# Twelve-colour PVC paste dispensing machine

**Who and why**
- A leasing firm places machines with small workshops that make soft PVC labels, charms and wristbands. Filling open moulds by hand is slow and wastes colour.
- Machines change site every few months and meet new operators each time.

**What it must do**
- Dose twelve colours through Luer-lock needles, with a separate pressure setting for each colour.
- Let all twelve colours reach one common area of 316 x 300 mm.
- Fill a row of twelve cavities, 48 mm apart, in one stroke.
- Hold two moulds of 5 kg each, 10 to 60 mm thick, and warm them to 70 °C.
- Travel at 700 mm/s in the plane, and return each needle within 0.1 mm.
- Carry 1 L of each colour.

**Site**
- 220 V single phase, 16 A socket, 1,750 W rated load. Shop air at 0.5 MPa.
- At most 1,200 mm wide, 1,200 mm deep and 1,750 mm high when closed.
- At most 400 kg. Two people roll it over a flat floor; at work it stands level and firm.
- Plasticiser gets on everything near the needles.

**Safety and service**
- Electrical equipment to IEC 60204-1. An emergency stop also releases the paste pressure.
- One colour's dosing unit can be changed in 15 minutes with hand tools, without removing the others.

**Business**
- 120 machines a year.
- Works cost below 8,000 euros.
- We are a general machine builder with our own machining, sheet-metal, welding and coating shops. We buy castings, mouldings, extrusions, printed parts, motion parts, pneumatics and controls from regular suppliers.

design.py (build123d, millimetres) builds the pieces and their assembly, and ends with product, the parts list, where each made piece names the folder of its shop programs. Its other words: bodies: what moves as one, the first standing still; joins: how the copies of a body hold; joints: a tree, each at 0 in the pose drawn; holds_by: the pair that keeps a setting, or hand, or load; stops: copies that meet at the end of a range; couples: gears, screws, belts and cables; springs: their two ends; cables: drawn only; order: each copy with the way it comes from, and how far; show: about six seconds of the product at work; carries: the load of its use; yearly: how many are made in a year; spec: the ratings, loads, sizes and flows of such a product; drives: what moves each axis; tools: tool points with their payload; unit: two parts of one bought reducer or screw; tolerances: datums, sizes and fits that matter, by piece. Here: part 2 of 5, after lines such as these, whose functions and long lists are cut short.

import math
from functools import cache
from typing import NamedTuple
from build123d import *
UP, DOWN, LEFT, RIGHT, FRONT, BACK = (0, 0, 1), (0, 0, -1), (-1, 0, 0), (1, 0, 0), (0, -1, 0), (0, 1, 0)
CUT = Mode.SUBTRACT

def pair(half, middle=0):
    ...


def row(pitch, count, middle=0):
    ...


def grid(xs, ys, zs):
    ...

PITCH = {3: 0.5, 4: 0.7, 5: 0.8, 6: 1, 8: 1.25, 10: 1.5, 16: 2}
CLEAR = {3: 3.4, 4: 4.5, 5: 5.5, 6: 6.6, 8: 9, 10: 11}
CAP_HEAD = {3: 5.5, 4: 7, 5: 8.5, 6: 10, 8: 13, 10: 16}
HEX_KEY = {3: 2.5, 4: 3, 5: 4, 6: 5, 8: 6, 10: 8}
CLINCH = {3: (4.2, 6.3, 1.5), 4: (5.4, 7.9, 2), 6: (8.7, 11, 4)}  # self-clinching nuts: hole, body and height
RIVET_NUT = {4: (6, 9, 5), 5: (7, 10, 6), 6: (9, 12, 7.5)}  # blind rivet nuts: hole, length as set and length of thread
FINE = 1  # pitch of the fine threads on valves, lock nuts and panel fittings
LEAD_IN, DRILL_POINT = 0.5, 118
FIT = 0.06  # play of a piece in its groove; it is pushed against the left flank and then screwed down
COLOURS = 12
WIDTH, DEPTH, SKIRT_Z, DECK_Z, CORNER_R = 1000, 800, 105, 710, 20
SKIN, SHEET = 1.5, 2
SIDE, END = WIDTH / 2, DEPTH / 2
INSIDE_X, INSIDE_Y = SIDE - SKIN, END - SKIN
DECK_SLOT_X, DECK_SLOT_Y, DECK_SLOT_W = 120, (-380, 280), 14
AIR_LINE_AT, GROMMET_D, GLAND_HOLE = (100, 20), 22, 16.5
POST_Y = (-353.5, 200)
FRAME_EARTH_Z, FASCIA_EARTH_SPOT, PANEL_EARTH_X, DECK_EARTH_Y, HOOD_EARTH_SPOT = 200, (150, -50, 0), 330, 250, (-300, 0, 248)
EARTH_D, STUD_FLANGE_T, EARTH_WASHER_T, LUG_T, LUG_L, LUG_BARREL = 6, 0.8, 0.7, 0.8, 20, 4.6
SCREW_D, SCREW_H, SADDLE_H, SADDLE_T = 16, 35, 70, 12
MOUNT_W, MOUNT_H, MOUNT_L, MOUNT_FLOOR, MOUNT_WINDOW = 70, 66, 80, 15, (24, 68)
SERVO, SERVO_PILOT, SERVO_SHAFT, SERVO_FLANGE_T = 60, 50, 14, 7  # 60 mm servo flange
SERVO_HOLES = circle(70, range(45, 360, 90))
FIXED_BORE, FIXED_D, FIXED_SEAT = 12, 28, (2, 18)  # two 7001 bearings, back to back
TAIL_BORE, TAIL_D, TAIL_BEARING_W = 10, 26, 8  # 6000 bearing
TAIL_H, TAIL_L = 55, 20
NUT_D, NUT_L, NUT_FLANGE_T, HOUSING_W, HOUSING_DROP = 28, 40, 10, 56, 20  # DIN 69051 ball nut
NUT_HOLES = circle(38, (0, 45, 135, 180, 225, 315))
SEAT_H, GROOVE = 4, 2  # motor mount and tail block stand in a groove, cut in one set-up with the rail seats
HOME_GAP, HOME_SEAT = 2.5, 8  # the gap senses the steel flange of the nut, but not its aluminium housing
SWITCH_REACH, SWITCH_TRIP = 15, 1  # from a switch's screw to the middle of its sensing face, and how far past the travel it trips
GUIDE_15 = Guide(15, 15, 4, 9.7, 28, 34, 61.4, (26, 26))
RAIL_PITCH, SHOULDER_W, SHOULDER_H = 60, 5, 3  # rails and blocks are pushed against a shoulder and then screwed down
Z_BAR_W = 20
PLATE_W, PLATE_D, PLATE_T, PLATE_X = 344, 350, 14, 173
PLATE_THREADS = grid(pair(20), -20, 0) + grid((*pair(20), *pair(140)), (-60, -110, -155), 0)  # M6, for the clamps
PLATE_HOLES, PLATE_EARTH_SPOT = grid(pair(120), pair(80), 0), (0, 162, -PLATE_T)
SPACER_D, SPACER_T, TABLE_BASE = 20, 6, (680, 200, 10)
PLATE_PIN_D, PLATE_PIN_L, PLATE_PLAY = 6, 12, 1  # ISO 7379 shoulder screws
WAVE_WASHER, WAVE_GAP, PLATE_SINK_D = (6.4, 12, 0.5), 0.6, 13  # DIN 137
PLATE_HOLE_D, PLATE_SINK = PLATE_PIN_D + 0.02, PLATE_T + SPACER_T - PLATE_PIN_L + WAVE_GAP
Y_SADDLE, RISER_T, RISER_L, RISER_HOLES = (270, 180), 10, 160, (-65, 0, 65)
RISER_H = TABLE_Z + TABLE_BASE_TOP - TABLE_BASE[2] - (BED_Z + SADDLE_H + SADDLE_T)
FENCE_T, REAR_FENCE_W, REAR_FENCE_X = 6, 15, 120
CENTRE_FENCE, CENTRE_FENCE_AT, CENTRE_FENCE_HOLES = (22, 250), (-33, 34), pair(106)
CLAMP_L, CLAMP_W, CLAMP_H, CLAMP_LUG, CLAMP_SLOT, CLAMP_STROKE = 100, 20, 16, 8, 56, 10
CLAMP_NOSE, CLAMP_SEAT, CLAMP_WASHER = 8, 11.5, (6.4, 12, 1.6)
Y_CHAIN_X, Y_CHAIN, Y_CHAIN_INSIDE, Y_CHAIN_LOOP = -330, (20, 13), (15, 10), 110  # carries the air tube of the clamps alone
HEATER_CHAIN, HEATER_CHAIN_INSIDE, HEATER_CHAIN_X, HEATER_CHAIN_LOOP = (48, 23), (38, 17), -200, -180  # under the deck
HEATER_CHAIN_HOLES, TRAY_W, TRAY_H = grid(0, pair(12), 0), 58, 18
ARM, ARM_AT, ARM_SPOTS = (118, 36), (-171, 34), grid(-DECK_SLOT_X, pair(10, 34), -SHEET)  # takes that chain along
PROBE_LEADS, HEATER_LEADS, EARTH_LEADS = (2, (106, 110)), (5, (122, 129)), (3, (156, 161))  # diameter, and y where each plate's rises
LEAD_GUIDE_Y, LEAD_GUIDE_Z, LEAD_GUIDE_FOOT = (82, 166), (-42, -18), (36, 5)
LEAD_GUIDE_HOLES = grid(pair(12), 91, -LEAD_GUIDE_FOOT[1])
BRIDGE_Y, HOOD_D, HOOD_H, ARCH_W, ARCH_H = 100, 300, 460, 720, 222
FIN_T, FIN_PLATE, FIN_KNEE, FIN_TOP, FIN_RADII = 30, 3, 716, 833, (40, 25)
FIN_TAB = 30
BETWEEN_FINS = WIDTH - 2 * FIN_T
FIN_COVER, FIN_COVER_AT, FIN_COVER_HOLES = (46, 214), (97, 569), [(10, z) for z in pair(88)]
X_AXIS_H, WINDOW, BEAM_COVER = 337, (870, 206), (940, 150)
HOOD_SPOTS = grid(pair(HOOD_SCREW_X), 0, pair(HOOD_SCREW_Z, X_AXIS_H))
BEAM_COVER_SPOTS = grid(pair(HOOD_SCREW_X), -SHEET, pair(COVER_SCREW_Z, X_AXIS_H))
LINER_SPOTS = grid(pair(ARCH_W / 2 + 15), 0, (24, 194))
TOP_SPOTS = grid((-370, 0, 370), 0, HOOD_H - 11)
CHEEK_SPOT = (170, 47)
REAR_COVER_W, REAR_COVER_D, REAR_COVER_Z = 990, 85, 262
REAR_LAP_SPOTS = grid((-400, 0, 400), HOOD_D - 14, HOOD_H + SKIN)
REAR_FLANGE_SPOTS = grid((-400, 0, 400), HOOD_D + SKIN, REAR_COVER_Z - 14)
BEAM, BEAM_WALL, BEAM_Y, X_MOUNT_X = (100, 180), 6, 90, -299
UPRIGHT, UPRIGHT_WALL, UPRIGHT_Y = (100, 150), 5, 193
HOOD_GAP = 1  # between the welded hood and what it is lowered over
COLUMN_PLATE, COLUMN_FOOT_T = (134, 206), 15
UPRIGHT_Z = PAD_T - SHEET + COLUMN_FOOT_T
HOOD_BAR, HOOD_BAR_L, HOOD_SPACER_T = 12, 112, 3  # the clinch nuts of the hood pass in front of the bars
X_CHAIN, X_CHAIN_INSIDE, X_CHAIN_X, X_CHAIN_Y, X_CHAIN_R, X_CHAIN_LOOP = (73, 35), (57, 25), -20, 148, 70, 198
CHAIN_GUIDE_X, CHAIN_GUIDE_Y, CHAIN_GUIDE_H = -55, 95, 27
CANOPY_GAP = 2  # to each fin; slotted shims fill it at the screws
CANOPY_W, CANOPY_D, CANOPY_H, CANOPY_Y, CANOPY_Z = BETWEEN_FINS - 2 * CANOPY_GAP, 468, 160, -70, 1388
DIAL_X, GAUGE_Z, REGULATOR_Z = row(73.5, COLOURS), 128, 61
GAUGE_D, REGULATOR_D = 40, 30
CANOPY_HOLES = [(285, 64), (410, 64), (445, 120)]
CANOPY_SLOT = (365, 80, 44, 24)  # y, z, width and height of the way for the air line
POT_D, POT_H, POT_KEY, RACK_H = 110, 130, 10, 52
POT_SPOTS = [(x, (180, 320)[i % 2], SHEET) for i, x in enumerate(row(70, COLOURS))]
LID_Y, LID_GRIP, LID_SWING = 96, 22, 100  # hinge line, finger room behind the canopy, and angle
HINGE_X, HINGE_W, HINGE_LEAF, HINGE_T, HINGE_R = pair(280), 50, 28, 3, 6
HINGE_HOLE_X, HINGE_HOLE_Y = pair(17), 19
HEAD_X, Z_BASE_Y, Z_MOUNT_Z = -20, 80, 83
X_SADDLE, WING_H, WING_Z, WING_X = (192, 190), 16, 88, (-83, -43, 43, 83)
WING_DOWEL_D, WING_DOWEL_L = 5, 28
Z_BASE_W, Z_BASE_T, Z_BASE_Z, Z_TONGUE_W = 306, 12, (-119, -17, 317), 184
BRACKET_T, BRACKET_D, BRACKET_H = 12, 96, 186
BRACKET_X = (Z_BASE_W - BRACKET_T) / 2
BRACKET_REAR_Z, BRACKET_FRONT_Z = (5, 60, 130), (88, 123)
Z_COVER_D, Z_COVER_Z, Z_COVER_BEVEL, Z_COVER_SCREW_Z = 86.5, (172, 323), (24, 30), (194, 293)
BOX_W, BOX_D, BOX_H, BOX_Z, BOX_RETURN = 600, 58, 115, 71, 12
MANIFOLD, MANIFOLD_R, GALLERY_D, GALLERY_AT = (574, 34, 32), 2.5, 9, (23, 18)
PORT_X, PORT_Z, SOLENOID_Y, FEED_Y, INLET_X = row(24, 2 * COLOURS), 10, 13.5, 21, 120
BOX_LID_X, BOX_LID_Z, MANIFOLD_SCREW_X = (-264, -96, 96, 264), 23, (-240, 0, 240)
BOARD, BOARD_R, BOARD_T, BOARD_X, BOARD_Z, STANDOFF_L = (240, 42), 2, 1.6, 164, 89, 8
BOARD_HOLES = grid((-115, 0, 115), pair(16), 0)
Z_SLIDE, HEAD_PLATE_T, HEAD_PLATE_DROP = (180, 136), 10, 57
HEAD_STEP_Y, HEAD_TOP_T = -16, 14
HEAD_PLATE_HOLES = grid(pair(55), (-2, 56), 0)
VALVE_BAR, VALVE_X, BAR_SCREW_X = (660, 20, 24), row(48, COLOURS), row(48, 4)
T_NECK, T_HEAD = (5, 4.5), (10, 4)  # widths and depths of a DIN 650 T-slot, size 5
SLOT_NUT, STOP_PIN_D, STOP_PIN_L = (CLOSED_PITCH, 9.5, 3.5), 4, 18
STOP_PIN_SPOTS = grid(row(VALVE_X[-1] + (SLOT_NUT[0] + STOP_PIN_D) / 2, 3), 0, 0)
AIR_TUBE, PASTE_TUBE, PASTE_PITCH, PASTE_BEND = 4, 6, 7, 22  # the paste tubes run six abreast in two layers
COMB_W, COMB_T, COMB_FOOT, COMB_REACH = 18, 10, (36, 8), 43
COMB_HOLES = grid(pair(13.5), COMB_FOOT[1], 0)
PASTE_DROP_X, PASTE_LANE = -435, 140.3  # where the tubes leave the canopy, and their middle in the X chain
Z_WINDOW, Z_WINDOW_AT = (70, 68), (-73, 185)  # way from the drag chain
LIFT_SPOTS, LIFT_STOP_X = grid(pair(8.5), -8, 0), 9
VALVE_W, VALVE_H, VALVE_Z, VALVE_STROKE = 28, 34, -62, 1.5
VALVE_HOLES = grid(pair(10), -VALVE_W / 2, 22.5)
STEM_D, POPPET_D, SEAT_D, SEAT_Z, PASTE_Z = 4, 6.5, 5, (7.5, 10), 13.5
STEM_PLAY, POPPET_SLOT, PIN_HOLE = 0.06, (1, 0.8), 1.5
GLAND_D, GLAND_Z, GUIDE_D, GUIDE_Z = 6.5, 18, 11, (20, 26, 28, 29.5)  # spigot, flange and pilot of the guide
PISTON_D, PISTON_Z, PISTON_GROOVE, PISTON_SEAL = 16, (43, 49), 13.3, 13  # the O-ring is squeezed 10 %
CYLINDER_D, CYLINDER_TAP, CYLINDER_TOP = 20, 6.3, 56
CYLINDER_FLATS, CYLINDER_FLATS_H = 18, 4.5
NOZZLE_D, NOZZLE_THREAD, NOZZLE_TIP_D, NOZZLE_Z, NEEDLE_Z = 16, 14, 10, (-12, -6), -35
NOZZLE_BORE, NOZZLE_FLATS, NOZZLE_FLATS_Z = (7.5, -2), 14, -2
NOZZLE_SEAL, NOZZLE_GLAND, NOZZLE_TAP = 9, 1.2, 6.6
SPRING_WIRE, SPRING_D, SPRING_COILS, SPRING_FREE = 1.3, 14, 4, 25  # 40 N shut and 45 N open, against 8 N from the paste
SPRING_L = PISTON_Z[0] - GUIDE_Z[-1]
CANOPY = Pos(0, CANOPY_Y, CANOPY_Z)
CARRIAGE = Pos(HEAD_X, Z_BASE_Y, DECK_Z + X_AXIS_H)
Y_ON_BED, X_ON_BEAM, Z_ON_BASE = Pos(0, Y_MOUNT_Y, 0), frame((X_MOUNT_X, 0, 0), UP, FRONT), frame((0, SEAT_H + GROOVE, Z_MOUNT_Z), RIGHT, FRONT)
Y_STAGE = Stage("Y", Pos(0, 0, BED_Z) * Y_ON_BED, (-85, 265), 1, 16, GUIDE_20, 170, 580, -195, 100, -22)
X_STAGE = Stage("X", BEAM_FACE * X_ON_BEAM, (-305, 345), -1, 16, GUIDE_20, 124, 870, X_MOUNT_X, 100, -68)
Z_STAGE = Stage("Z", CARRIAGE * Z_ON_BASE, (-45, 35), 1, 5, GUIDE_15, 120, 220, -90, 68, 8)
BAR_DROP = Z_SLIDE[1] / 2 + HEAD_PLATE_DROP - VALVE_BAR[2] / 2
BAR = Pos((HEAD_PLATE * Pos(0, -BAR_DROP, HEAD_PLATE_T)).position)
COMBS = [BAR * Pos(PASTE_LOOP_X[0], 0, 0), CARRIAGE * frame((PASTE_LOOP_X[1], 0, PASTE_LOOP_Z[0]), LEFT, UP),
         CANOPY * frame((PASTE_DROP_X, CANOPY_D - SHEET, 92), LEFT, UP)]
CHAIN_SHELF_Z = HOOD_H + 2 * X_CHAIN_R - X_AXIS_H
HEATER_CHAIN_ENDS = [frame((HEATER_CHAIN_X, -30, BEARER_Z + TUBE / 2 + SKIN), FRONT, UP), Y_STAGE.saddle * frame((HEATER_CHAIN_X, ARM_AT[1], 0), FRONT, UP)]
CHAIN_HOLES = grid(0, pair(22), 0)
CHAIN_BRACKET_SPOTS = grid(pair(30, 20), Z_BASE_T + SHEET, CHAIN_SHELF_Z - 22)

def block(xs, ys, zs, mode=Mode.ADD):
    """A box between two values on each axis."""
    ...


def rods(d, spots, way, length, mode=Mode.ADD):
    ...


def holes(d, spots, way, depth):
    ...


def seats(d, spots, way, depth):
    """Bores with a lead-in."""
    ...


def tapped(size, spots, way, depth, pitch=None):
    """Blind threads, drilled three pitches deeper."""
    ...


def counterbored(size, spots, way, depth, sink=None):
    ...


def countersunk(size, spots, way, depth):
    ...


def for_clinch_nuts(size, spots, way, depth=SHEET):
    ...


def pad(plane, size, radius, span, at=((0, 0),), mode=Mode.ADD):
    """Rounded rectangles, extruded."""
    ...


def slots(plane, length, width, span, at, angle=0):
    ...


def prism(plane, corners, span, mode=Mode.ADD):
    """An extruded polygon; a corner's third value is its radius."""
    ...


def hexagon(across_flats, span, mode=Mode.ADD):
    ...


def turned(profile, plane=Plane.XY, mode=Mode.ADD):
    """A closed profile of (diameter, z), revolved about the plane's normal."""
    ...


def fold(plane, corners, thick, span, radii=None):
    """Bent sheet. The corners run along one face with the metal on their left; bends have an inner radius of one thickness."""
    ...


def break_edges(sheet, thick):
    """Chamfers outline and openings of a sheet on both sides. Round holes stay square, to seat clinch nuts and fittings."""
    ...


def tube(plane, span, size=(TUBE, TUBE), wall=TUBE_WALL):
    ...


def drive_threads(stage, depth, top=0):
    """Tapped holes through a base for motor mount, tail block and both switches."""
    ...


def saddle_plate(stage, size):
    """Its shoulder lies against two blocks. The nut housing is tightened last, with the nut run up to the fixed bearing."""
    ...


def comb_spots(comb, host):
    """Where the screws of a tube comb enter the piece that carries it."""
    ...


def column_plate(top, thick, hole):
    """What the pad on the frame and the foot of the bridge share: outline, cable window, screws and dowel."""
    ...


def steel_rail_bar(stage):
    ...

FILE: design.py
def make_y_saddle():
    with BuildPart() as saddle:
        saddle_plate(Y_STAGE, Y_SADDLE)
        counterbored(5, grid(pair(DECK_SLOT_X), RISER_HOLES, 0), UP, SADDLE_T)
        holes(4, [(x, y, 0) for x, y, _ in ARM_SPOTS], UP, SADDLE_T)
    return saddle.part


def make_chain_arm():
    with BuildPart() as arm:
        pad(Plane.XY, ARM, 3, (-SHEET, 0), at=[ARM_AT])
        holes(CLEAR[4], ARM_SPOTS, UP, SHEET)
        for_clinch_nuts(4, [(HEATER_CHAIN_X + across, ARM_AT[1], 0) for _, across, _ in HEATER_CHAIN_HOLES], DOWN)
    return arm.part


def make_lead_guide():
    """Runs in the left slot behind the riser. It grips the leads of the plates and keeps them off the edges of the deck."""
    (front, rear), (low, high), (width, foot), edge = LEAD_GUIDE_Y, LEAD_GUIDE_Z, LEAD_GUIDE_FOOT, TABLE_BASE[1] / 2
    with BuildPart() as guide:
        prism(Plane.YZ, [(front, low, 3), (rear, low, 2), (rear, high, 2), (edge, high, 3), (edge, 0), (front, 0)], pair(RISER_T / 2))
        block(pair(width / 2), (front, edge), (-foot, 0))
        holes(CLEAR[4], LEAD_GUIDE_HOLES, UP, foot)
        for d, lanes in (PROBE_LEADS, HEATER_LEADS, EARTH_LEADS):
            seats(d, grid(0, lanes, high), DOWN, high - low)
    return guide.part


def make_chain_tray():  # lies on both bearers
    x, y = TRAY_W / 2, HEATER_CHAIN_ENDS[0].position.Y
    with BuildPart() as trough:
        fold(Plane.XZ, [(-x, TRAY_H), (-x, 0), (x, 0), (x, TRAY_H)], SKIN, [-end for end in POST_Y])
        for_clinch_nuts(4, [(across, y, 0) for _, across, _ in HEATER_CHAIN_HOLES], UP)
    return trough.part


def make_riser():  # reaches through a slot of the deck
    with BuildPart() as riser:
        block(pair(RISER_T / 2), pair(RISER_L / 2), (0, RISER_H))
        tapped(5, grid(0, RISER_HOLES, 0), UP, 11)
        tapped(5, grid(0, RISER_HOLES, RISER_H), DOWN, 13)
    return riser.part


def make_table_base():
    thick = TABLE_BASE[2]
    with BuildPart() as base:
        pad(Plane.XY, TABLE_BASE, 3, (-thick, 0))
        countersunk(5, grid(pair(DECK_SLOT_X), RISER_HOLES, 0), DOWN, thick)
        holes(5, [(x + side, y, 0) for x, y, _ in PLATE_HOLES for side in pair(PLATE_X)], DOWN, thick)
        holes(4, [(Y_CHAIN_X, TABLE_BASE[1] / 2 - 10, 0), *[(x - DECK_SLOT_X, y, 0) for x, y, _ in LEAD_GUIDE_HOLES]], DOWN, thick)
    return base.part


def make_mould_plate():
    """Free to grow as it warms: one hole locates it, a slot lines it up, and two holes are wide."""
    slotted, fixed, *wide = PLATE_HOLES
    fence_x, fence_y = CENTRE_FENCE_AT
    with BuildPart() as plate:
        pad(Plane.XY, (PLATE_W, PLATE_D), 3, (-PLATE_T, 0))
        tapped(6, PLATE_THREADS, DOWN, 9)  # blind, so that no paste reaches the heater
        tapped(4, grid(pair(REAR_FENCE_X), (PLATE_D - REAR_FENCE_W) / 2, 0), DOWN, 8)
        tapped(4, grid(PLATE_X + fence_x, [fence_y + y for y in CENTRE_FENCE_HOLES], 0), DOWN, 8)
        holes(PLATE_SINK_D, PLATE_HOLES, DOWN, PLATE_SINK)
        holes(PLATE_HOLE_D, [fixed], DOWN, PLATE_T)
        slots(Plane.XY, PLATE_PIN_D + 2 * PLATE_PLAY, PLATE_HOLE_D, (-PLATE_T, 0), [slotted], 90)
        holes(PLATE_PIN_D + PLATE_PLAY, wide, DOWN, PLATE_T)
        tapped(EARTH_D, [PLATE_EARTH_SPOT], UP, 8)
    return plate.part


def make_rear_fence():
    with BuildPart() as fence:
        block(pair(PLATE_W / 2), pair(REAR_FENCE_W / 2), (0, FENCE_T))
        countersunk(4, grid(pair(REAR_FENCE_X), 0, FENCE_T), DOWN, FENCE_T)
    return fence.part


def make_centre_fence():
    with BuildPart() as fence:
        block(pair(CENTRE_FENCE[0] / 2), pair(CENTRE_FENCE[1] / 2), (0, FENCE_T))
        countersunk(4, grid(0, CENTRE_FENCE_HOLES, FENCE_T), DOWN, FENCE_T)
    return fence.part


def make_clamp_block():
    """A slotted bar, set by one screw; its lug takes the nose of the cylinder."""
    x, y, lug = CLAMP_L / 2, CLAMP_W / 2, CLAMP_L / 2 - CLAMP_LUG
    with BuildPart() as clamp:
        prism(Plane.XY, [(-x, -y, 3), (x, -y, 3), (x, y + 18, 2), (lug, y + 18, 2), (lug, y, 3), (-x, y, 3)], (0, CLAMP_H))
        slots(Plane.XY, CLAMP_SLOT, CLEAR[6], (0, CLAMP_H), [(0, 0)])
        slots(Plane.XY, CLAMP_SLOT + 6, CLAMP_WASHER[1] + 0.6, (CLAMP_SEAT, CLAMP_H), [(0, 0)])
        holes(CLAMP_NOSE, [(x, CLAMP_W - 1, CLAMP_H / 2)], LEFT, CLAMP_LUG)
    return clamp.part


# ---------------------------------------------------------------- bridge


def make_column_foot():
    with BuildPart() as plate:
        column_plate(COLUMN_FOOT_T, COLUMN_FOOT_T, CLEAR[10])
    return plate.part


def make_upright():  # cables rise inside it
    with BuildPart() as upright:
        tube(Plane.XY, (0, X_AXIS_H - BEAM[1] / 2 - UPRIGHT_Z), UPRIGHT, UPRIGHT_WALL)
        holes(5, [(-UPRIGHT[0] / 2, CHEEK_SPOT[0] - UPRIGHT_Y, CHEEK_SPOT[1] - UPRIGHT_Z)], RIGHT, UPRIGHT[0])
    return upright.part


def make_beam():
    with BuildPart() as beam:
        tube(Plane.YZ, pair(INSIDE_X - 2), BEAM, BEAM_WALL)
        with Locations(Pos(0, -BEAM[0] / 2, 0) * X_ON_BEAM):
            drive_threads(X_STAGE, BEAM_WALL)
    return beam.part


def make_x_rail_bar():
    return steel_rail_bar(X_STAGE)


def make_hood_bar():
    with BuildPart() as bar:
        block(pair(HOOD_BAR / 2), (0, HOOD_BAR_L), pair(HOOD_BAR / 2))
        tapped(4, [(0, 0, 0)], BACK, 10)
    return bar.part


def portal(span):
    x, arch = INSIDE_X, ARCH_W / 2
    prism(Plane.XZ, [(-x, 0), (-arch, 0), (-arch, ARCH_H, 2), (arch, ARCH_H, 2), (arch, 0), (x, 0), (x, HOOD_H), (-x, HOOD_H)], span)


def make_portal_front():
    with BuildPart() as sheet:
        portal((-SHEET, 0))
        pad(Plane.XZ, WINDOW, 1, (-SHEET, 0), at=[(0, X_AXIS_H)], mode=CUT)
        holes(CLEAR[4], LINER_SPOTS + TOP_SPOTS, BACK, SHEET)
        holes(CLEAR[4] + 1, HOOD_SPOTS, BACK, SHEET)  # wide, as they join two weldments
        for_clinch_nuts(4, [(x, 0, z) for x, _, z in BEAM_COVER_SPOTS], BACK)
        break_edges(sheet, SHEET)
    return sheet.part


def make_portal_rear():
    with BuildPart() as sheet:
        portal((0, SHEET))
        pad(Plane.XZ, (900, 160), 10, (0, SHEET), at=[(0, REAR_COVER_Z + 92)], mode=CUT)
        for_clinch_nuts(4, [(x, 0, z) for x, _, z in REAR_FLANGE_SPOTS], FRONT)
        holes(EARTH_D, [HOOD_EARTH_SPOT], FRONT, SHEET)
        break_edges(sheet, SHEET)
    return sheet.part


def fin_outline(low):
    return [(0, low), (HOOD_D, low), (HOOD_D, FIN_TOP, FIN_RADII[1]), (0, FIN_KNEE, FIN_RADII[0])]


def make_cheek():
    with BuildPart() as cheek:
        prism(Plane.YZ, fin_outline(0), pair(SKIN / 2))
        holes(CLEAR[5] + 1, [(-SKIN / 2, *CHEEK_SPOT)], RIGHT, SKIN)
        break_edges(cheek, SKIN)
    return cheek.part


def make_fin_plate():
    """The inner wall of a fin, which carries the canopy; a tab at each end is welded inside the hood."""
    shift_y, shift_z = CANOPY_Y - BRIDGE_Y, CANOPY_Z - DECK_Z
    y, z, width, height = CANOPY_SLOT
    with BuildPart() as plate:
        prism(Plane.YZ, fin_outline(HOOD_H), pair(FIN_PLATE / 2))
        for start in (SHEET, HOOD_D - SHEET - FIN_TAB):
            block(pair(FIN_PLATE / 2), (start, start + FIN_TAB), (HOOD_H - FIN_TAB, HOOD_H))
        for_clinch_nuts(6, [(-FIN_PLATE / 2, y + shift_y, z + shift_z) for y, z in CANOPY_HOLES], RIGHT, FIN_PLATE)
        pad(Plane.YZ, (width, height), 10, pair(FIN_PLATE / 2), at=[(y + shift_y, z + shift_z)], mode=CUT)
        with Locations((0, *FIN_COVER_AT)):
            for_clinch_nuts(4, [(-FIN_PLATE / 2, *spot) for spot in FIN_COVER_HOLES], RIGHT, FIN_PLATE)
        pad(Plane.YZ, (30, 150), 10, pair(FIN_PLATE / 2), at=[FIN_COVER_AT], mode=CUT)  # for drawing lines through the fin
        break_edges(plate, FIN_PLATE)
    return plate.part


def make_fin_cover():
    with BuildPart() as cover:
        pad(Plane.YZ, FIN_COVER, 2, pair(SKIN / 2))
        holes(CLEAR[4], [(-SKIN / 2, *spot) for spot in FIN_COVER_HOLES], RIGHT, SKIN)
    return cover.part


def make_fin_edge():
    with BuildPart() as edge:
        corners = [(HOOD_D, HOOD_H), (HOOD_D, FIN_TOP), (0, FIN_KNEE), (0, HOOD_H)]
        fold(Plane.YZ, corners, SKIN, pair((FIN_T - FIN_PLATE - SKIN) / 2), [radius - SKIN for radius in FIN_RADII[::-1]])
    return edge.part


def make_arch_liner():
    x, flange = ARCH_W / 2, 30
    with BuildPart() as liner:
        fold(Plane.XZ, [(-x, 0), (-x, ARCH_H), (x, ARCH_H), (x, 0)], SHEET, (SHEET + HOOD_GAP - HOOD_D, -3 * SHEET))
        for corners in ([(x, 10), (x, SHEET), (x + flange, SHEET)], [(-x - flange, SHEET), (-x, SHEET), (-x, 10)]):
            fold(Plane.XY, corners, SHEET, (0, ARCH_H - 16))
        block(pair(x + SHEET), (0, 5 * SHEET), (ARCH_H - 16, ARCH_H - 13), CUT)
        for_clinch_nuts(4, [(x, SHEET, z) for x, _, z in LINER_SPOTS], BACK)
        break_edges(liner, SHEET)
    return liner.part


def make_beam_top():
    front, rear, low = SHEET, HOOD_D - SHEET - HOOD_GAP, -19
    with BuildPart() as top:
        fold(Plane.YZ, [(rear, low), (rear, 0), (front, 0), (front, low)], SHEET, pair(BETWEEN_FINS / 2 - 0.5))
        for_clinch_nuts(4, [(x, front, z - HOOD_H) for x, _, z in TOP_SPOTS], BACK)
        for_clinch_nuts(4, [(x, y, 0) for x, y, _ in REAR_LAP_SPOTS], DOWN)
        for_clinch_nuts(4, [(x + X_CHAIN_X, y + X_CHAIN_Y - BRIDGE_Y, 0) for x, y, _ in CHAIN_HOLES], DOWN)
        pad(Plane.XY, (50, 70), 12, (-SHEET, 0), at=[(-90, 208)], mode=CUT)  # way for the head cables
    return top.part


def make_chain_guide():
    with BuildPart() as guide:
        fold(Plane.YZ, [(0, CHAIN_GUIDE_H), (0, 0), (30, 0)], SHEET, (CHAIN_GUIDE_X, BETWEEN_FINS / 2 - 4))
        break_edges(guide, SHEET)
    return guide.part


def make_beam_cover():
    with BuildPart() as cover:
        pad(Plane.XZ, BEAM_COVER, 2, (0, SHEET))
        holes(CLEAR[4], [(x, y, z - X_AXIS_H) for x, y, z in BEAM_COVER_SPOTS], BACK, SHEET)
        break_edges(cover, SHEET)
    return cover.part


def make_rear_cover():
    top, lap = HOOD_H + SKIN - REAR_COVER_Z, -26
    with BuildPart() as cover:
        fold(Plane.YZ, [(SKIN, -26), (SKIN, 0), (REAR_COVER_D, 0), (REAR_COVER_D, top), (lap, top)], SKIN, pair(REAR_COVER_W / 2))
        for side in (-1, 1):
            block((side * (BETWEEN_FINS / 2 - 2), side * SIDE), (lap, 1), (top - SKIN, top), CUT)
        holes(CLEAR[4], [(x, y - HOOD_D, top) for x, y, _ in REAR_LAP_SPOTS], DOWN, SKIN)
        holes(CLEAR[4], [(x, SKIN, z - REAR_COVER_Z) for x, _, z in REAR_FLANGE_SPOTS], FRONT, SKIN)
        break_edges(cover, SKIN)
    return cover.part


def make_rear_cover_end():
    top = HOOD_H + SKIN - REAR_COVER_Z
    with BuildPart() as end:
        prism(Plane.YZ, [(1, 0), (REAR_COVER_D, 0, 2 * SKIN), (REAR_COVER_D, top, 2 * SKIN), (1, top)], pair(SKIN / 2))
    return end.part


# ---------------------------------------------------------------- canopy


def make_canopy_skin():
    x = CANOPY_W / 2
    with BuildPart() as skin:
        fold(Plane.XY, [(-x, CANOPY_D), (-x, 0), (x, 0), (x, CANOPY_D)], SHEET, (0, CANOPY_H), [CORNER_R - SHEET] * 2)
        holes(GAUGE_D + 1, grid(DIAL_X, 0, GAUGE_Z), BACK, SHEET)
        holes(REGULATOR_D + 0.5, grid(DIAL_X, 0, REGULATOR_Z), BACK, SHEET)
        holes(7, [(-x, y, z) for y, z in CANOPY_HOLES], RIGHT, CANOPY_W)  # ISO 273 coarse, as they join two weldments
        pad(Plane.YZ, CANOPY_SLOT[2:], 10, (-x, SHEET - x), at=[CANOPY_SLOT], mode=CUT)
        break_edges(skin, SHEET)
    return skin.part


def make_canopy_floor():
    x, rear, radius = CANOPY_W / 2 - SHEET, CANOPY_D - SHEET, CORNER_R - SHEET
    with BuildPart() as floor:
        prism(Plane.XY, [(x, rear), (-x, rear), (-x, SHEET, radius), (x, SHEET, radius)], (0, SHEET))
        pad(Plane.XY, (26, 54), 6, (0, SHEET), at=[(PASTE_DROP_X, rear - COMB_REACH)], mode=CUT)  # way for the paste tubes
    return floor.part

def make_canopy_back():
    with BuildPart() as back:
        block(pair(CANOPY_W / 2 - SHEET), (-SHEET, 0), (0, CANOPY_H))
        for_clinch_nuts(4, comb_spots(COMBS[2], CANOPY * Pos(0, CANOPY_D, 0)), BACK)
        break_edges(back, SHEET)
    return back.part


def hinge_spots(side):
    return grid([x + hole for x in HINGE_X for hole in HINGE_HOLE_X], side * HINGE_HOLE_Y, 0)


def make_canopy_top():  # covers the gauges and carries the hinges
    x = CANOPY_W / 2 - 0.5
    with BuildPart() as top:
        prism(Plane.XY, [(x, -1), (-x, -1), (-x, -LID_Y, CORNER_R), (x, -LID_Y, CORNER_R)], (-SHEET, 0))
        for_clinch_nuts(4, hinge_spots(-1), DOWN)
        break_edges(top, SHEET)
    return top.part


def make_canopy_lid():
    """Swings up from behind for filling the pots; its rear edge stands out as a grip."""
    rear = CANOPY_D - LID_Y + LID_GRIP
    with BuildPart() as lid:
        fold(Plane.YZ, [(rear, -16), (rear, 0), (1, 0)], SHEET, pair(BETWEEN_FINS / 2))
        for_clinch_nuts(4, hinge_spots(1), DOWN)
        break_edges(lid, SHEET)
    return lid.part


def make_pot_rack():
    front, rear = POT_SPOTS[0][1] - 72, POT_SPOTS[1][1] + 72
    with BuildPart() as rack:
        fold(Plane.YZ, [(rear, SHEET), (rear, RACK_H), (front, RACK_H), (front, SHEET)], SKIN, pair(CANOPY_W / 2 - 20))
        holes(POT_D + 1, [(x, y, RACK_H) for x, y, _ in POT_SPOTS], DOWN, SKIN)
        pad(Plane.XY, (POT_KEY + 1, POT_KEY + 2), 1, (RACK_H - SKIN, RACK_H), at=[(x, y + POT_D / 2) for x, y, _ in POT_SPOTS], mode=CUT)  # keyways
    return rack.part


# ---------------------------------------------------------------- carriage


def make_x_saddle():
    with BuildPart() as saddle:
        saddle_plate(X_STAGE, X_SADDLE)
        holes(6, grid(pair(WING_Z), WING_X, SADDLE_T), DOWN, SADDLE_T)
        seats(WING_DOWEL_D, grid(pair(WING_Z), 0, SADDLE_T), DOWN, SADDLE_T)
    return saddle.part


def make_wing():
    """Reaches through a slot beside the beam cover."""
    reach = BRIDGE_Y + BEAM_Y - SADDLE_H - SADDLE_T - Z_BASE_Y - Z_BASE_T
    with BuildPart() as wing:
        block(pair(X_SADDLE[1] / 2), (0, reach), pair(WING_H / 2))
        holes(CLEAR[6], grid(WING_X, 0, 0), BACK, reach)
        seats(WING_DOWEL_D, [(0, 0, 0)], BACK, reach)
    return wing.part


def z_grooves():
    """Middle, width and upper end of the grooves for the drive and the two rail bars."""
    end = Z_MOUNT_Z + Z_STAGE.rail_y + Z_STAGE.rail_l / 2 + 10
    return [(0, MOUNT_W + FIT, Z_BASE_Z[2] + 20), *[(x, Z_BAR_W + FIT, end) for x in pair(Z_STAGE.gauge / 2)]]


def make_z_base():
    low, shoulder, top = Z_BASE_Z
    x, tongue = Z_BASE_W / 2, Z_TONGUE_W / 2
    with BuildPart() as base:
        corners = [(-tongue, low, 3), (tongue, low, 3), (tongue, shoulder, 10), (x, shoulder), (x, top), (-x, top), (-x, shoulder), (-tongue, shoulder, 10)]
        prism(Plane.XZ, corners, (-Z_BASE_T, 0))
        pad(Plane.XZ, Z_WINDOW, 10, (-Z_BASE_T, 0), at=[Z_WINDOW_AT], mode=CUT)
        counterbored(6, grid(WING_X, 0, pair(WING_Z)), BACK, Z_BASE_T)
        counterbored(5, grid(pair(BRACKET_X), Z_BASE_T, BRACKET_REAR_Z), FRONT, Z_BASE_T)
        holes(4, [(x, 0, z) for x, _, z in CHAIN_BRACKET_SPOTS] + comb_spots(COMBS[1], CARRIAGE), BACK, Z_BASE_T)
        seats(WING_DOWEL_D, grid(0, Z_BASE_T, pair(WING_Z)), FRONT, Z_BASE_T)
        for middle, width, end in z_grooves():
            pad(Plane.XZ, (width, 2 * (end - low)), 8, (-GROOVE, 0), at=[(middle, low)], mode=CUT)
        with Locations(Z_ON_BASE):
            drive_threads(Z_STAGE, Z_BASE_T, SEAT_H)
            holes(4, grid(pair(Z_STAGE.gauge / 2), [Z_STAGE.rail_y + y for y in Z_STAGE.rail_holes], SEAT_H), DOWN, Z_BASE_T)
        for side in (-1, 1):
            tapped(4, grid(side * x, Z_BASE_T / 2, Z_COVER_SCREW_Z), (-side, 0, 0), 8)
    return base.part


def make_z_rail_bar():
    height, span = SADDLE_H - GUIDE_15.total - SEAT_H, pair(Z_STAGE.rail_l / 2)
    with BuildPart() as bar:
        block(pair(Z_BAR_W / 2), span, (-height, 0))
        block((-Z_BAR_W / 2, -GUIDE_15.width / 2), span, (0, SHOULDER_H))
        holes(CLEAR[4], grid(0, Z_STAGE.rail_holes, 0), DOWN, height)
    return bar.part


def make_box_bracket():
    low = Z_BASE_Z[1]
    with BuildPart() as bracket:
        prism(Plane.YZ, [(0, low), (0, low + BRACKET_H), (-BRACKET_D, low + BRACKET_H), (-BRACKET_D, low + 30), (16 - BRACKET_D, low)], pair(BRACKET_T / 2))
        tapped(5, grid(0, 0, BRACKET_REAR_Z), FRONT, 11)
        tapped(5, grid(0, -BRACKET_D, BRACKET_FRONT_Z), BACK, 11)
    return bracket.part


def z_cover_outline():
    (low, top), (back, down) = Z_COVER_Z, Z_COVER_BEVEL
    return [(Z_BASE_T, top), (back - Z_COVER_D, top), (-Z_COVER_D, top - down), (-Z_COVER_D, low)]


def make_z_cover():
    """Lifts under the canopy until it clears the head box, and then draws off forward."""
    with BuildPart() as cover:
        fold(Plane.YZ, z_cover_outline(), SKIN, pair(Z_BASE_W / 2))
        break_edges(cover, SKIN)
    return cover.part


def make_z_cover_side():
    rear, ridge, brow, foot = z_cover_outline()
    with BuildPart() as side:
        prism(Plane.YZ, [rear, (*ridge, 2 * SKIN), (*brow, 2 * SKIN), foot, (rear[0], foot[1])], pair(SKIN / 2))
        slots(Plane.YZ, 52, 4, pair(SKIN / 2), grid(-38, row(11, 7, 250), 0), -35)
        holes(CLEAR[4], grid(-SKIN / 2, Z_BASE_T / 2, Z_COVER_SCREW_Z), RIGHT, SKIN)
    return side.part


def make_chain_bracket():
    with BuildPart() as bracket:
        reach = X_CHAIN_Y + X_CHAIN[0] / 2 - Z_BASE_Y - Z_BASE_T
        fold(Plane.YZ, [(reach, 0), (0, 0), (0, -36)], SHEET, pair(42))
        holes(CLEAR[4], [(x - 20, 0, z - CHAIN_SHELF_Z) for x, _, z in CHAIN_BRACKET_SPOTS], BACK, SHEET)
        for_clinch_nuts(4, [(x, y + reach - X_CHAIN[0] / 2, 0) for x, y, _ in CHAIN_HOLES], DOWN)
    return bracket.part


def standoff_spots(y):
    return [(side + x, y, BOARD_Z + z) for side in pair(BOARD_X) for x, z, _ in BOARD_HOLES]


def make_head_box():
    front = SKIN - BOX_D
    with BuildPart() as box:
        fold(Plane.YZ, [(front, 0), (0, 0), (0, BOX_H), (front, BOX_H)], SHEET, pair(BOX_W / 2 - SKIN))
        for x in pair(BOX_W / 2 - SKIN):
            block(pair(SHEET, x), pair(SHEET, front), (0, BOX_H), CUT)  # clears the bend of the end
        holes(CLEAR[5], grid(pair(BRACKET_X), 0, [z - BOX_Z for z in BRACKET_FRONT_Z]), FRONT, SHEET)
        holes(CLEAR[4], grid(MANIFOLD_SCREW_X, front + SOLENOID_Y, 0), UP, SHEET)
        holes(4.2, standoff_spots(0), FRONT, SHEET)
        holes(20, [(INLET_X, 0, SHEET + GALLERY_AT[1])], FRONT, SHEET)
        pad(Plane.XZ, (76, 30), 6, (0, SHEET), at=[(0, BOARD_Z)], mode=CUT)  # way for the signal cables
        break_edges(box, SHEET)
    return box.part


def make_head_box_end():
    """Its front edge is folded in to meet the lid."""
    z = BOX_H / 2
    with BuildPart() as end:
        fold(Plane.XY, [(-BOX_RETURN, -BOX_D), (0, -BOX_D), (0, 0)], SKIN, pair(z))
        prism(Plane.YZ, [(-BOX_D, -z), (0, -z, 2 * SHEET), (0, z, 2 * SHEET), (-BOX_D, z)], (-BOX_RETURN, 0), Mode.INTERSECT)
    return end.part


def make_head_box_lid():
    top = BOX_H - SHEET - 0.3
    with BuildPart() as lid:
        fold(Plane.YZ, [(14, top), (0, top), (0, 0)], SKIN, pair(BOX_W / 2 - BOX_RETURN - 0.5))
        holes(11, grid(PORT_X, 0, SHEET + PORT_Z), BACK, SKIN)
        holes(CLEAR[4], grid(BOX_LID_X, 0, SHEET + BOX_LID_Z), BACK, SKIN)
        break_edges(lid, SKIN)
    return lid.part


def make_manifold():
    """One gallery feeds 24 solenoids; each lets the air into the port below it."""
    (length, depth, height), core = MANIFOLD, 5 - PITCH[5]
    point = core / 2 / math.tan(math.radians(DRILL_POINT / 2))
    with BuildPart() as manifold:
        pad(Plane.YZ, (depth, height), MANIFOLD_R, pair(length / 2), at=[(depth / 2, height / 2)])
        holes(GALLERY_D, [(-length / 2, *GALLERY_AT)], RIGHT, length)
        for side in (-1, 1):
            holes(10, [(side * length / 2, *GALLERY_AT)], (-side, 0, 0), 9)
        for spots, way, reach in ((grid(PORT_X, SOLENOID_Y, height), DOWN, height - PORT_Z + 2.5), (grid(PORT_X, 0, PORT_Z), BACK, SOLENOID_Y - 1)):
            for spot in spots:
                turned([(0, 0), (5, 0), (5, 6), (core, 6), (core, reach), (0, reach + point)], Plane(spot, z_dir=way), CUT)
        holes(2, grid(PORT_X, FEED_Y, height), DOWN, height - GALLERY_AT[1])
        holes(10, [(INLET_X, depth, GALLERY_AT[1])], FRONT, 8)
        holes(10 - FINE, [(INLET_X, depth, GALLERY_AT[1])], FRONT, depth - GALLERY_AT[0] - 1)
        tapped(4, grid(BOX_LID_X, 0, BOX_LID_Z), BACK, 8)
        tapped(4, grid(MANIFOLD_SCREW_X, SOLENOID_Y, 0), UP, 8)
    return manifold.part


def make_driver_board():  # twelve low-side switches for the solenoids
    with BuildPart() as board:
        pad(Plane.XY, BOARD, BOARD_R, (0, BOARD_T))
        holes(3.2, BOARD_HOLES, UP, BOARD_T)
    return board.part


# ---------------------------------------------------------------- head and valves


def make_z_slide():
    with BuildPart() as slide:
        saddle_plate(Z_STAGE, Z_SLIDE)
        holes(6, HEAD_PLATE_HOLES, UP, SADDLE_T)
    return slide.part


def make_head_plate():
    with BuildPart() as plate:
        pad(Plane.XY, (Z_SLIDE[0], Z_SLIDE[1] + HEAD_PLATE_DROP), 3, (0, HEAD_TOP_T), at=[(0, -HEAD_PLATE_DROP / 2)])
        block(pair(Z_SLIDE[0] / 2), (-Z_SLIDE[1], HEAD_STEP_Y), (HEAD_PLATE_T, HEAD_TOP_T), CUT)
        countersunk(6, [(x, y, HEAD_TOP_T) for x, y, _ in HEAD_PLATE_HOLES], DOWN, HEAD_TOP_T)
        holes(CLEAR[5], grid(BAR_SCREW_X, -BAR_DROP, 0), UP, HEAD_PLATE_T)
    return plate.part


def make_valve_bar():
    """The lifts are clamped in its T-slot, six on each side of the middle stop pin.

    Closed up against that pin, all twelve colours reach the working area: 316 x 300, the inner part of both heated plates.
    Spread to the outer pins, they fill a row of twelve cavities at once.
    """
    length, depth, height = VALVE_BAR
    neck, floor = T_NECK[1] - depth, T_NECK[1] + T_HEAD[1] - depth
    with BuildPart() as bar:
        block(pair(length / 2), (-depth, 0), pair(height / 2))
        block(pair(length / 2), (-depth, neck), pair(T_NECK[0] / 2), CUT)
        block(pair(length / 2), (neck, floor), pair(T_HEAD[0] / 2), CUT)
        holes(5, grid(BAR_SCREW_X, 0, 0), FRONT, -floor)
        holes(4, comb_spots(COMBS[0], BAR), FRONT, -floor)
        seats(STOP_PIN_D, STOP_PIN_SPOTS, FRONT, -floor)
    return bar.part


def make_slot_nut():
    """Takes both screws of a lift. Pushed end to end, the nuts set the closed pitch and keep the valves clear of each other."""
    length, width, thick = SLOT_NUT
    with BuildPart() as nut:
        block(pair(length / 2), pair(width / 2), (-thick, 0))
        holes(4, [(x, 0, 0) for x, _, _ in LIFT_SPOTS], DOWN, thick)
    return nut.part


def make_tube_comb():  # holds the twelve paste tubes, each a push fit in its hole
    (width, foot), x, tip = COMB_FOOT, COMB_W / 2, COMB_REACH + 3.5 * PASTE_PITCH
    with BuildPart() as comb:
        prism(Plane.XY, [(width / 2, 0), (width / 2, foot), (x, foot), (x, tip, 4), (-x, tip, 4), (-x, foot), (-width / 2, foot), (-width / 2, 0)], pair(COMB_T / 2))
        holes(PASTE_TUBE, grid(pair(PASTE_PITCH / 2), row(PASTE_PITCH, COLOURS // 2, COMB_REACH), COMB_T / 2), DOWN, COMB_T)
        holes(CLEAR[4], COMB_HOLES, FRONT, foot)
    return comb.part


def spanner_flats(across, span):
    for side in (-1, 1):
        block(pair(across), (side * across / 2, side * across), span, CUT)


def make_valve_block():
    """Paste enters from behind, round the stem, and leaves past the seat below."""
    spigot, flange = GUIDE_Z[:2]
    with BuildPart() as body:
        pad(Plane.XY, (VALVE_W, VALVE_W), 2, (0, VALVE_H))
        holes(NOZZLE_THREAD, [(0, 0, 0)], UP, NOZZLE_TAP)
        holes(NOZZLE_THREAD - FINE, [(0, 0, 0)], UP, SEAT_Z[1])
        holes(SEAT_D, [(0, 0, 0)], UP, GLAND_Z - 1.5)
        holes(STEM_D + 0.2, [(0, 0, 0)], UP, VALVE_H)
        holes(GLAND_D, [(0, 0, GLAND_Z)], UP, spigot - GLAND_Z)
        seats(GUIDE_D, [(0, 0, flange)], DOWN, flange - spigot)
        holes(CYLINDER_D - FINE, [(0, 0, VALVE_H)], DOWN, VALVE_H - flange)
        holes(CYLINDER_D, [(0, 0, VALVE_H)], DOWN, CYLINDER_TAP)
        holes(5, [(0, VALVE_W / 2, PASTE_Z)], FRONT, 6)
        holes(5 - PITCH[5], [(0, VALVE_W / 2, PASTE_Z)], FRONT, VALVE_W / 2 - 1)
        counterbored(3, VALVE_HOLES, BACK, VALVE_W, 3)
    return body.part


def seat_profile():
    """From the flange up to the neck for the O-ring."""
    (low, top), d = SEAT_Z, NOZZLE_THREAD - FINE - 0.1
    ledge = top - NOZZLE_GLAND
    return [(d, low), (d, ledge - 0.3), (d - 0.6, ledge), (NOZZLE_SEAL, ledge), (NOZZLE_SEAL, top)]


def make_valve_seat():
    """A loose ring, which the nozzle holds against the block. Its flange lies between two like O-rings, which seal it to both."""
    with BuildPart() as seat:
        turned([(0, SEAT_Z[0]), *seat_profile(), (0, SEAT_Z[1])])
        seats(SEAT_D, [(0, 0, SEAT_Z[0])], UP, SEAT_Z[1] - SEAT_Z[0])
    return seat.part


def cylinder_profile():
    """The outside, from the threaded end, which clamps the guide, upward."""
    low, run_out, relief = GUIDE_Z[2], VALVE_H + 0.5, CYLINDER_D - 1.4
    return [(relief, low), (CYLINDER_D, low + 0.7), (CYLINDER_D, run_out), (relief, run_out), (relief, run_out + 1.5),
            (CYLINDER_D, run_out + 1.5), (CYLINDER_D, CYLINDER_TOP - 1), (CYLINDER_D - 2, CYLINDER_TOP)]


def make_valve_cylinder():
    outside = cylinder_profile()
    with BuildPart() as cylinder:
        turned([(0, outside[0][1]), *outside, (0, CYLINDER_TOP)])
        seats(PISTON_D, [(0, 0, outside[0][1])], UP, PISTON_Z[1] + 2 - outside[0][1])
        holes(5, [(0, 0, CYLINDER_TOP)], DOWN, CYLINDER_TOP - PISTON_Z[1])
        holes(1.5, [(0, CYLINDER_D / 2, VALVE_H + 4.5)], FRONT, 4)  # vents the spring room
        spanner_flats(CYLINDER_FLATS, (CYLINDER_TOP - CYLINDER_FLATS_H, CYLINDER_TOP))
    return cylinder.part


def piston_profile():
    (low, top), d = PISTON_Z, PISTON_D - 0.2
    return [(d - 0.6, top), (d, top - 0.3), (d, top - 2), (PISTON_GROOVE, top - 2), (PISTON_GROOVE, low + 2), (d, low + 2), (d, low)]


def make_valve_piston():
    """Screwed on the stem with a pin key; thread lock holds and seals it."""
    with BuildPart() as piston:
        turned([(3, PISTON_Z[1]), *piston_profile(), (3, PISTON_Z[0])])
        holes(PIN_HOLE, grid(pair(3.5), 0, PISTON_Z[1]), DOWN, PIN_HOLE)
    return piston.part


def stem_profile():
    """From the M3 end down to the poppet, whose cone the spring draws up into the soft seat."""
    top, shoulder, d = PISTON_Z[1], PISTON_Z[0], STEM_D - STEM_PLAY
    rim = SEAT_Z[0] + LEAD_IN - (POPPET_D - SEAT_D) / 2
    return [(2.2, top), (3, top - 0.4), (3, shoulder + 1.5), (2.3, shoulder + 1.5), (2.3, shoulder), (d - 0.4, shoulder), (d, shoulder - 0.4),
            (d, rim + (POPPET_D - d) / 2), (POPPET_D, rim), (POPPET_D, rim - 1.5)]


def make_valve_stem():
    outside = stem_profile()
    foot, (width, depth) = outside[-1][1], POPPET_SLOT
    with BuildPart() as stem:
        turned([(0, outside[0][1]), *outside, (0, foot)])
        block(pair(POPPET_D), pair(width / 2), (foot, foot + depth), CUT)  # for a screwdriver
    return stem.part


def guide_profile():
    """A slip fit over the stem seal, lifted out by its nose, which also stops the piston; its pilot centres the cylinder and seats the spring."""
    (low, flange, pilot, top), nose = GUIDE_Z, PISTON_Z[0] - VALVE_STROKE
    spigot, rim, centre = GUIDE_D - 0.04, CYLINDER_D - FINE - 0.2, PISTON_D - 0.05
    return [(6.4, nose), (7, nose - 0.3), (7, top), (centre - 0.6, top), (centre, top - 0.3), (centre, pilot), (rim, pilot), (rim, flange),
            (spigot, flange), (spigot, low + LEAD_IN), (spigot - 1, low)]


def make_valve_guide():
    outside = guide_profile()
    with BuildPart() as guide:
        turned([(STEM_D, outside[0][1]), *outside, (STEM_D, outside[-1][1])])
    return guide.part


def nozzle_profile():
    """From the cone up to the neck for the O-ring."""
    (tip, cone), relief, top = NOZZLE_Z, NOZZLE_THREAD - 1.4, SEAT_Z[0]
    ledge = top - NOZZLE_GLAND
    return [(NOZZLE_TIP_D, tip), (NOZZLE_D, cone), (NOZZLE_D, 0), (relief, 0), (relief, 1.5), (NOZZLE_THREAD, 1.5), (NOZZLE_THREAD, ledge - 0.7),
            (relief, ledge), (NOZZLE_SEAL, ledge), (NOZZLE_SEAL, top)]


def make_nozzle():
    outside, (bore, floor) = nozzle_profile(), NOZZLE_BORE
    with BuildPart() as nozzle:
        turned([(5, NOZZLE_Z[0]), *outside, (bore, outside[-1][1]), (bore, floor), (5, floor - 0.3 * (bore - 5))])
        spanner_flats(NOZZLE_FLATS, (NOZZLE_Z[0], NOZZLE_FLATS_Z))
    return nozzle.part


def make_valve_spring():
    with BuildPart() as spring:
        turned([(SPRING_D - 2 * SPRING_WIRE, 0), (SPRING_D, 0), (SPRING_D, SPRING_L), (SPRING_D - 2 * SPRING_WIRE, SPRING_L)])
    return spring.part


# ---------------------------------------------------------------- bought: fasteners and seals


@cache
def make_screw(standard, d, length):
    """The origin is under the head, or on top of a countersunk one."""
    shank = [(0, -length), (0.76 * d, -length), (d, 0.12 * d - length)]
    heads = {"ISO4762": [(d, 0), (CAP_HEAD[d], 0), (CAP_HEAD[d], 0.9 * d), (0.9 * CAP_HEAD[d], d), (0, d)],
             "ISO7380": [(d, 0), (1.9 * d, 0), (1.9 * d, 0.08 * d), (1.6 * d, 0.3 * d), (0.9 * d, 0.55 * d), (0, 0.55 * d)],
             "ISO10642": [(d, -0.62 * d), (2.24 * d, 0), (0, 0)]}
    top = heads[standard][-1][1]
    with BuildPart() as screw:
        turned(shank + heads[standard])
        hexagon(HEX_KEY[d] * (1 if standard == "ISO4762" else 0.8), (top - 0.45 * d, top), CUT)
    return screw.part


def make_shoulder_screw():
    """ISO 7379 with an M5 end; the origin is on the shoulder."""
    d, top = PLATE_PIN_D - 0.04, PLATE_PIN_L + 4.5
    with BuildPart() as screw:
        turned([(0, -9.5), (4, -9.5), (5, -9), (5, 0), (d, 0), (d, PLATE_PIN_L), (10, PLATE_PIN_L), (10, top - 0.4), (9.2, top), (0, top)])
        hexagon(3, (top - 2.5, top), CUT)
    return screw.part


def make_slotted_shim():
    with BuildPart() as shim:
        pad(Plane.YZ, (30, 35), 3, pair(CANOPY_GAP / 2))
        slots(Plane.YZ, 47, 7, pair(CANOPY_GAP / 2), [(0, -20)], 90)
    return shim.part


def make_nut(d, across_flats, height):
    with BuildPart() as nut:
        hexagon(across_flats, (0, height))
        holes(d, [(0, 0, 0)], UP, height)
    return nut.part


def make_ring(bore, outside, height):
    with BuildPart() as ring:
        turned([(bore, 0), (outside, 0), (outside, height), (bore, height)])
    return ring.part


def make_clinch_nut(d):
    hole, body, height = CLINCH[d]
    with BuildPart() as nut:
        turned([(d, -0.9), (hole, -0.9), (hole, 0), (body, 0), (body, height), (d, height)])
    return nut.part


def make_rivet_nut(d):
    hole, length, threaded = RIVET_NUT[d]
    with BuildPart() as nut:
        turned([(d + 0.6, 0), (hole + 2 * LEAD_IN, 0), (hole, -LEAD_IN), (hole, -length), (d, -length), (d, threaded - length), (d + 0.6, threaded - length)])
    return nut.part


def make_dowel(d, length):
    with BuildPart() as dowel:
        turned([(0, 0), (0.8 * d, 0), (d, 0.1 * d), (d, length - 0.1 * d), (0.8 * d, length), (0, length)])
    return dowel.part


def make_o_ring(bore, cord):
    with BuildPart() as ring:
        Torus((bore + cord) / 2, cord / 2)
    return ring.part


def make_e_clip():
    with BuildPart() as clip:
        turned([(8, 0), (16, 0), (16, 1), (8, 1)])
        block((0, 8), pair(3.3), (0, 1), CUT)
    return clip.part


def make_gland():
    with BuildPart() as gland:
        turned([(9, -8), (16, -8), (16, 0), (15.2, 0), (15.2, 5.5), (21.2, 5.5), (21.2, 19), (15.2, 25), (9, 25)])
        hexagon(19, (0, 3.5))
        holes(9, [(0, 0, 0)], UP, 3.5)
    return gland.part


def make_grommet():
    with BuildPart() as grommet:
        turned([(16, 1.5), (27, 1.5), (27, 0), (GROMMET_D, 0), (GROMMET_D, -SHEET), (GROMMET_D + 2, -SHEET), (GROMMET_D, -SHEET - 2), (16, -SHEET - 2)])
    return grommet.part


def make_fitting(thread, tube_d):
    """A straight push-in fitting; its thread points down from z = 0."""
    stub = 4 if thread == 5 else 7
    with BuildPart() as fitting:
        hexagon(tube_d + 5, (0, 5))
        turned([(0, -stub), (thread, -stub), (thread, 0), (tube_d + 5, 0), (tube_d + 5, 11), (tube_d + 3, 11), (tube_d + 3, 13), (tube_d + 5, 13), (tube_d + 5, 14), (0, 14)])
        holes(thread / 2, [(0, 0, 14)], DOWN, 14 + stub)
        holes(tube_d, [(0, 0, 14)], DOWN, 10)
    return fitting.part


def make_elbow(tube_d):
    """An M5 push-in elbow, with its mouth along x. The screw on top throttles the air that goes in; a check valve lets it out freely."""
    with BuildPart() as elbow:
        hexagon(8, (0, 3))
        turned([(0, -4), (5, -4), (5, 0), (7, 0), (7, 18), (4, 18), (4, 21), (0, 21)])
        block(pair(2), pair(0.4), (20, 21), CUT)  # for a screwdriver
        rods(tube_d + 5, [(-4.5, 0, 9)], RIGHT, 18.5)
        holes(2.5, [(0, 0, -4)], UP, 13)
        holes(tube_d, [(14, 0, 9)], LEFT, 15.5)
    return elbow.part


def make_plug():
    with BuildPart() as plug:
        rods(10, [(0, 0, 0)], DOWN, 7)
        hexagon(5, (-4, 0), CUT)
    return plug.part


def make_blanking_plug():
    with BuildPart() as plug:
        turned([(0, -12), (7, -12), (8, -11), (8, 4), (10, 4), (10, 10), (0, 10)])
    return plug.part


# ---------------------------------------------------------------- bought: drives and guides


def make_servo(length):
    """The flange lies on z = 0; the encoder sits in the rear cap."""
    with BuildPart() as case:
        pad(Plane.XY, (SERVO, SERVO), 4, (0, length - 24))
        pad(Plane.XY, (24, 24), 5, (SERVO_FLANGE_T, length), at=grid(pair(31), pair(31), 0), mode=CUT)
        turned([(0, length - 24), (54, length - 24), (54, length - 2), (50, length), (0, length)])
        turned([(0, -3), (SERVO_PILOT - 1, -3), (SERVO_PILOT - 0.03, -2.5), (SERVO_PILOT - 0.03, 0), (0, 0)])
        for z in (45, length - 17):
            block((-SERVO / 2 - 12, -20), pair(8), pair(9, z))
        holes(CLEAR[5], [(x, y, 0) for x, y in SERVO_HOLES], UP, SERVO_FLANGE_T)
        holes(SERVO_SHAFT + 0.06, [(0, 0, -3)], UP, 83)
        holes(34, [(0, 0, 14.95)], UP, 55.1)
    return case.part


def make_servo_rotor():
    with BuildPart() as rotor:
        turned([(0, -30), (SERVO_SHAFT - 1, -30), (SERVO_SHAFT, -29.5), (SERVO_SHAFT, 15), (33, 15), (33, 70), (SERVO_SHAFT, 70), (SERVO_SHAFT, 79), (0, 79)])
    return rotor.part


def make_coupling():
    """Two slit clamp hubs with a disc pack between them."""
    with BuildPart() as coupling:
        turned([(TAIL_BORE, 36), (30, 36), (30, 47), (24, 47), (24, 53), (30, 53), (30, 66), (SERVO_SHAFT, 66), (SERVO_SHAFT, 49.5), (TAIL_BORE, 49.5)])
        for hub in ((36, 46), (54, 66)):
            block(pair(0.5), (0, 15), hub, CUT)
            holes(5.5, [(15, 10, sum(hub) / 2)], LEFT, 8)
    return coupling.part


def make_ball_screw(stage):
    end = stage.tail_y - TAIL_L
    tail = [(0, end - 4), (TAIL_BORE - 1, end - 4), (TAIL_BORE, end - 3.5), (TAIL_BORE, end - 1.05), (8, end - 1.05), (8, end), (TAIL_BORE, end),
            (TAIL_BORE, end + TAIL_BEARING_W), (SCREW_D - 2, end + TAIL_BEARING_W), (SCREW_D, end + TAIL_BEARING_W + 2)]
    head = [(SCREW_D, FIXED_SEAT[0]), (FIXED_BORE, FIXED_SEAT[0]), (FIXED_BORE, 34.5), (TAIL_BORE, 35.5), (TAIL_BORE, 48.5), (TAIL_BORE - 1, 49), (0, 49)]
    with BuildPart() as screw:
        turned(tail + head)
    return screw.part


def make_ball_nut():
    flange = -NUT_L / 2 - NUT_FLANGE_T
    with BuildPart() as nut:
        turned([(SCREW_D + 0.1, flange), (48, flange), (48, -NUT_L / 2), (NUT_D - 0.04, -NUT_L / 2), (NUT_D - 0.04, NUT_L / 2 - LEAD_IN),
                (NUT_D - 1, NUT_L / 2), (SCREW_D + 0.1, NUT_L / 2)])
        block(pair(24), pair(HOUSING_DROP), (flange, NUT_L), Mode.INTERSECT)
        holes(CLEAR[5], [(x, y, flange) for x, y in NUT_HOLES], UP, NUT_FLANGE_T)
        with PolarLocations(23, 1, 22.5):
            with Locations((0, 0, flange + NUT_FLANGE_T / 2)):
                rods(5, [(0, 0, 0)], RIGHT, 8)  # grease nipple
    return nut.part


def make_bearing_ring(bore, outside, width, inner):
    """Either ring of a sealed ball bearing; balls and seals go with the outer one."""
    race, lip = bore + 0.32 * (outside - bore), outside - 4
    with BuildPart() as ring:
        if inner:
            turned([(bore, 0), (race, 0), (race, width), (bore, width)])
        else:
            turned([(outside, 0), (lip, 0), (lip, 0.3), (race + 0.04, 0.3), (race + 0.04, width - 0.3), (lip, width - 0.3), (lip, width), (outside, width)])
    return ring.part


def make_lock_nut():
    with BuildPart() as nut:
        pad(Plane.XY, (19, 19), 3, (8, 16))
        rods(16.8, [(0, 0, 0)], UP, 8)
        holes(FIXED_BORE, [(0, 0, 0)], UP, 16)
    return nut.part


def rail_section(guide, play):
    x, z = guide.width / 2 + play, guide.height + play
    half = [(x, 0), (x, z - 11), (x - 2, z - 9), (x - 2, z - 6 - 2 * play), (x, z - 4 - 2 * play), (x, z - 1), (x - 1, z)]
    return half + [(-x, z) for x, z in half[::-1]]


def make_rail(stage):
    guide = stage.guide
    with BuildPart() as rail:
        prism(Plane.XZ, rail_section(guide, 0), pair(stage.rail_l / 2))
        counterbored(guide.screw, grid(0, stage.rail_holes, guide.height), DOWN, guide.height, guide.height - guide.web)
    return rail.part


def block_threads(guide):
    return grid(pair(guide.holes[0] / 2), pair(guide.holes[1] / 2), 0)


def make_guide_block(guide):
    """A steel body between two return caps with wipers; its top lies on z = 0."""
    low = 4.5 - guide.total
    with BuildPart() as carriage:
        block(pair(guide.block_w / 2), pair(guide.block_l / 2 - 12), (low, 0))
        block(pair(guide.block_w / 2 - 1), pair(guide.block_l / 2), (low, -1))
        prism(Plane.XZ, [(x, z - guide.total) for x, z in rail_section(guide, 0.03)], pair(guide.block_l / 2), CUT)
        holes(guide.screw, block_threads(guide), DOWN, guide.screw + 1)
    return carriage.part


def make_home_switch():
    """It senses at its long end, which points to the tail. The flange of the nut covers it from just past the travel into the buffer."""
    top = SCREW_H - HOUSING_DROP - HOME_GAP
    with BuildPart() as switch:
        block(pair(6), (-SWITCH_REACH - 6, 7), (SEAT_H, top))
        counterbored(3, [(0, 0, top)], DOWN, top, top - HOME_SEAT)
    return switch.part


def chain_links(plane, size, inside, pitch, count, start):
    """Links of a drag chain along the plane's normal: side plates, with a cross bar above and below in each."""
    width, height = size
    wall, bar = (width - inside[0]) / 2, (height - inside[1]) / 2
    for i in range(count):
        span = (start + i * pitch, start + (i + 1) * pitch)
        inset = wall / 4 * (i % 2)
        for side in (-1, 1):
            pad(plane, (wall - inset, height), 0.2, span, at=[(side * (width - wall - inset) / 2, height / 2)])
        for z in (bar / 2, height - bar / 2):
            pad(plane, (width - wall, bar), 0.2, pair(pitch / 5, sum(span) / 2), at=[(0, z)])


def make_chain_end(size, inside, pitch, spots):
    width, height = size
    with BuildPart() as chain:
        chain_links(Plane.YZ, size, inside, pitch, 2, 10)
        block((-14, 12), pair(width / 2), (0, 3))
        for side in (-1, 1):
            block((-14, 12), (side * width / 2, side * (width / 2 - 3)), (0, height))
        holes(CLEAR[4], spots, UP, 3)
    return chain.part

def make_y_chain_end(lift):
    """As on X; lift is true for the end at the table, whose tab is screwed on from below."""
    width, height = Y_CHAIN
    with BuildPart() as chain:
        chain_links(Plane.XZ, Y_CHAIN, Y_CHAIN_INSIDE, 15, 8 if lift else 9, -(135 if lift else 147))
        block(pair(width / 2), (-6, 18), (0, 2) if not lift else (-2, 0))
        block(pair(width / 2), (11, 18), (0, 1.4))
        holes(CLEAR[4], [(0, 0, -2)], UP, 4)
    return chain.part
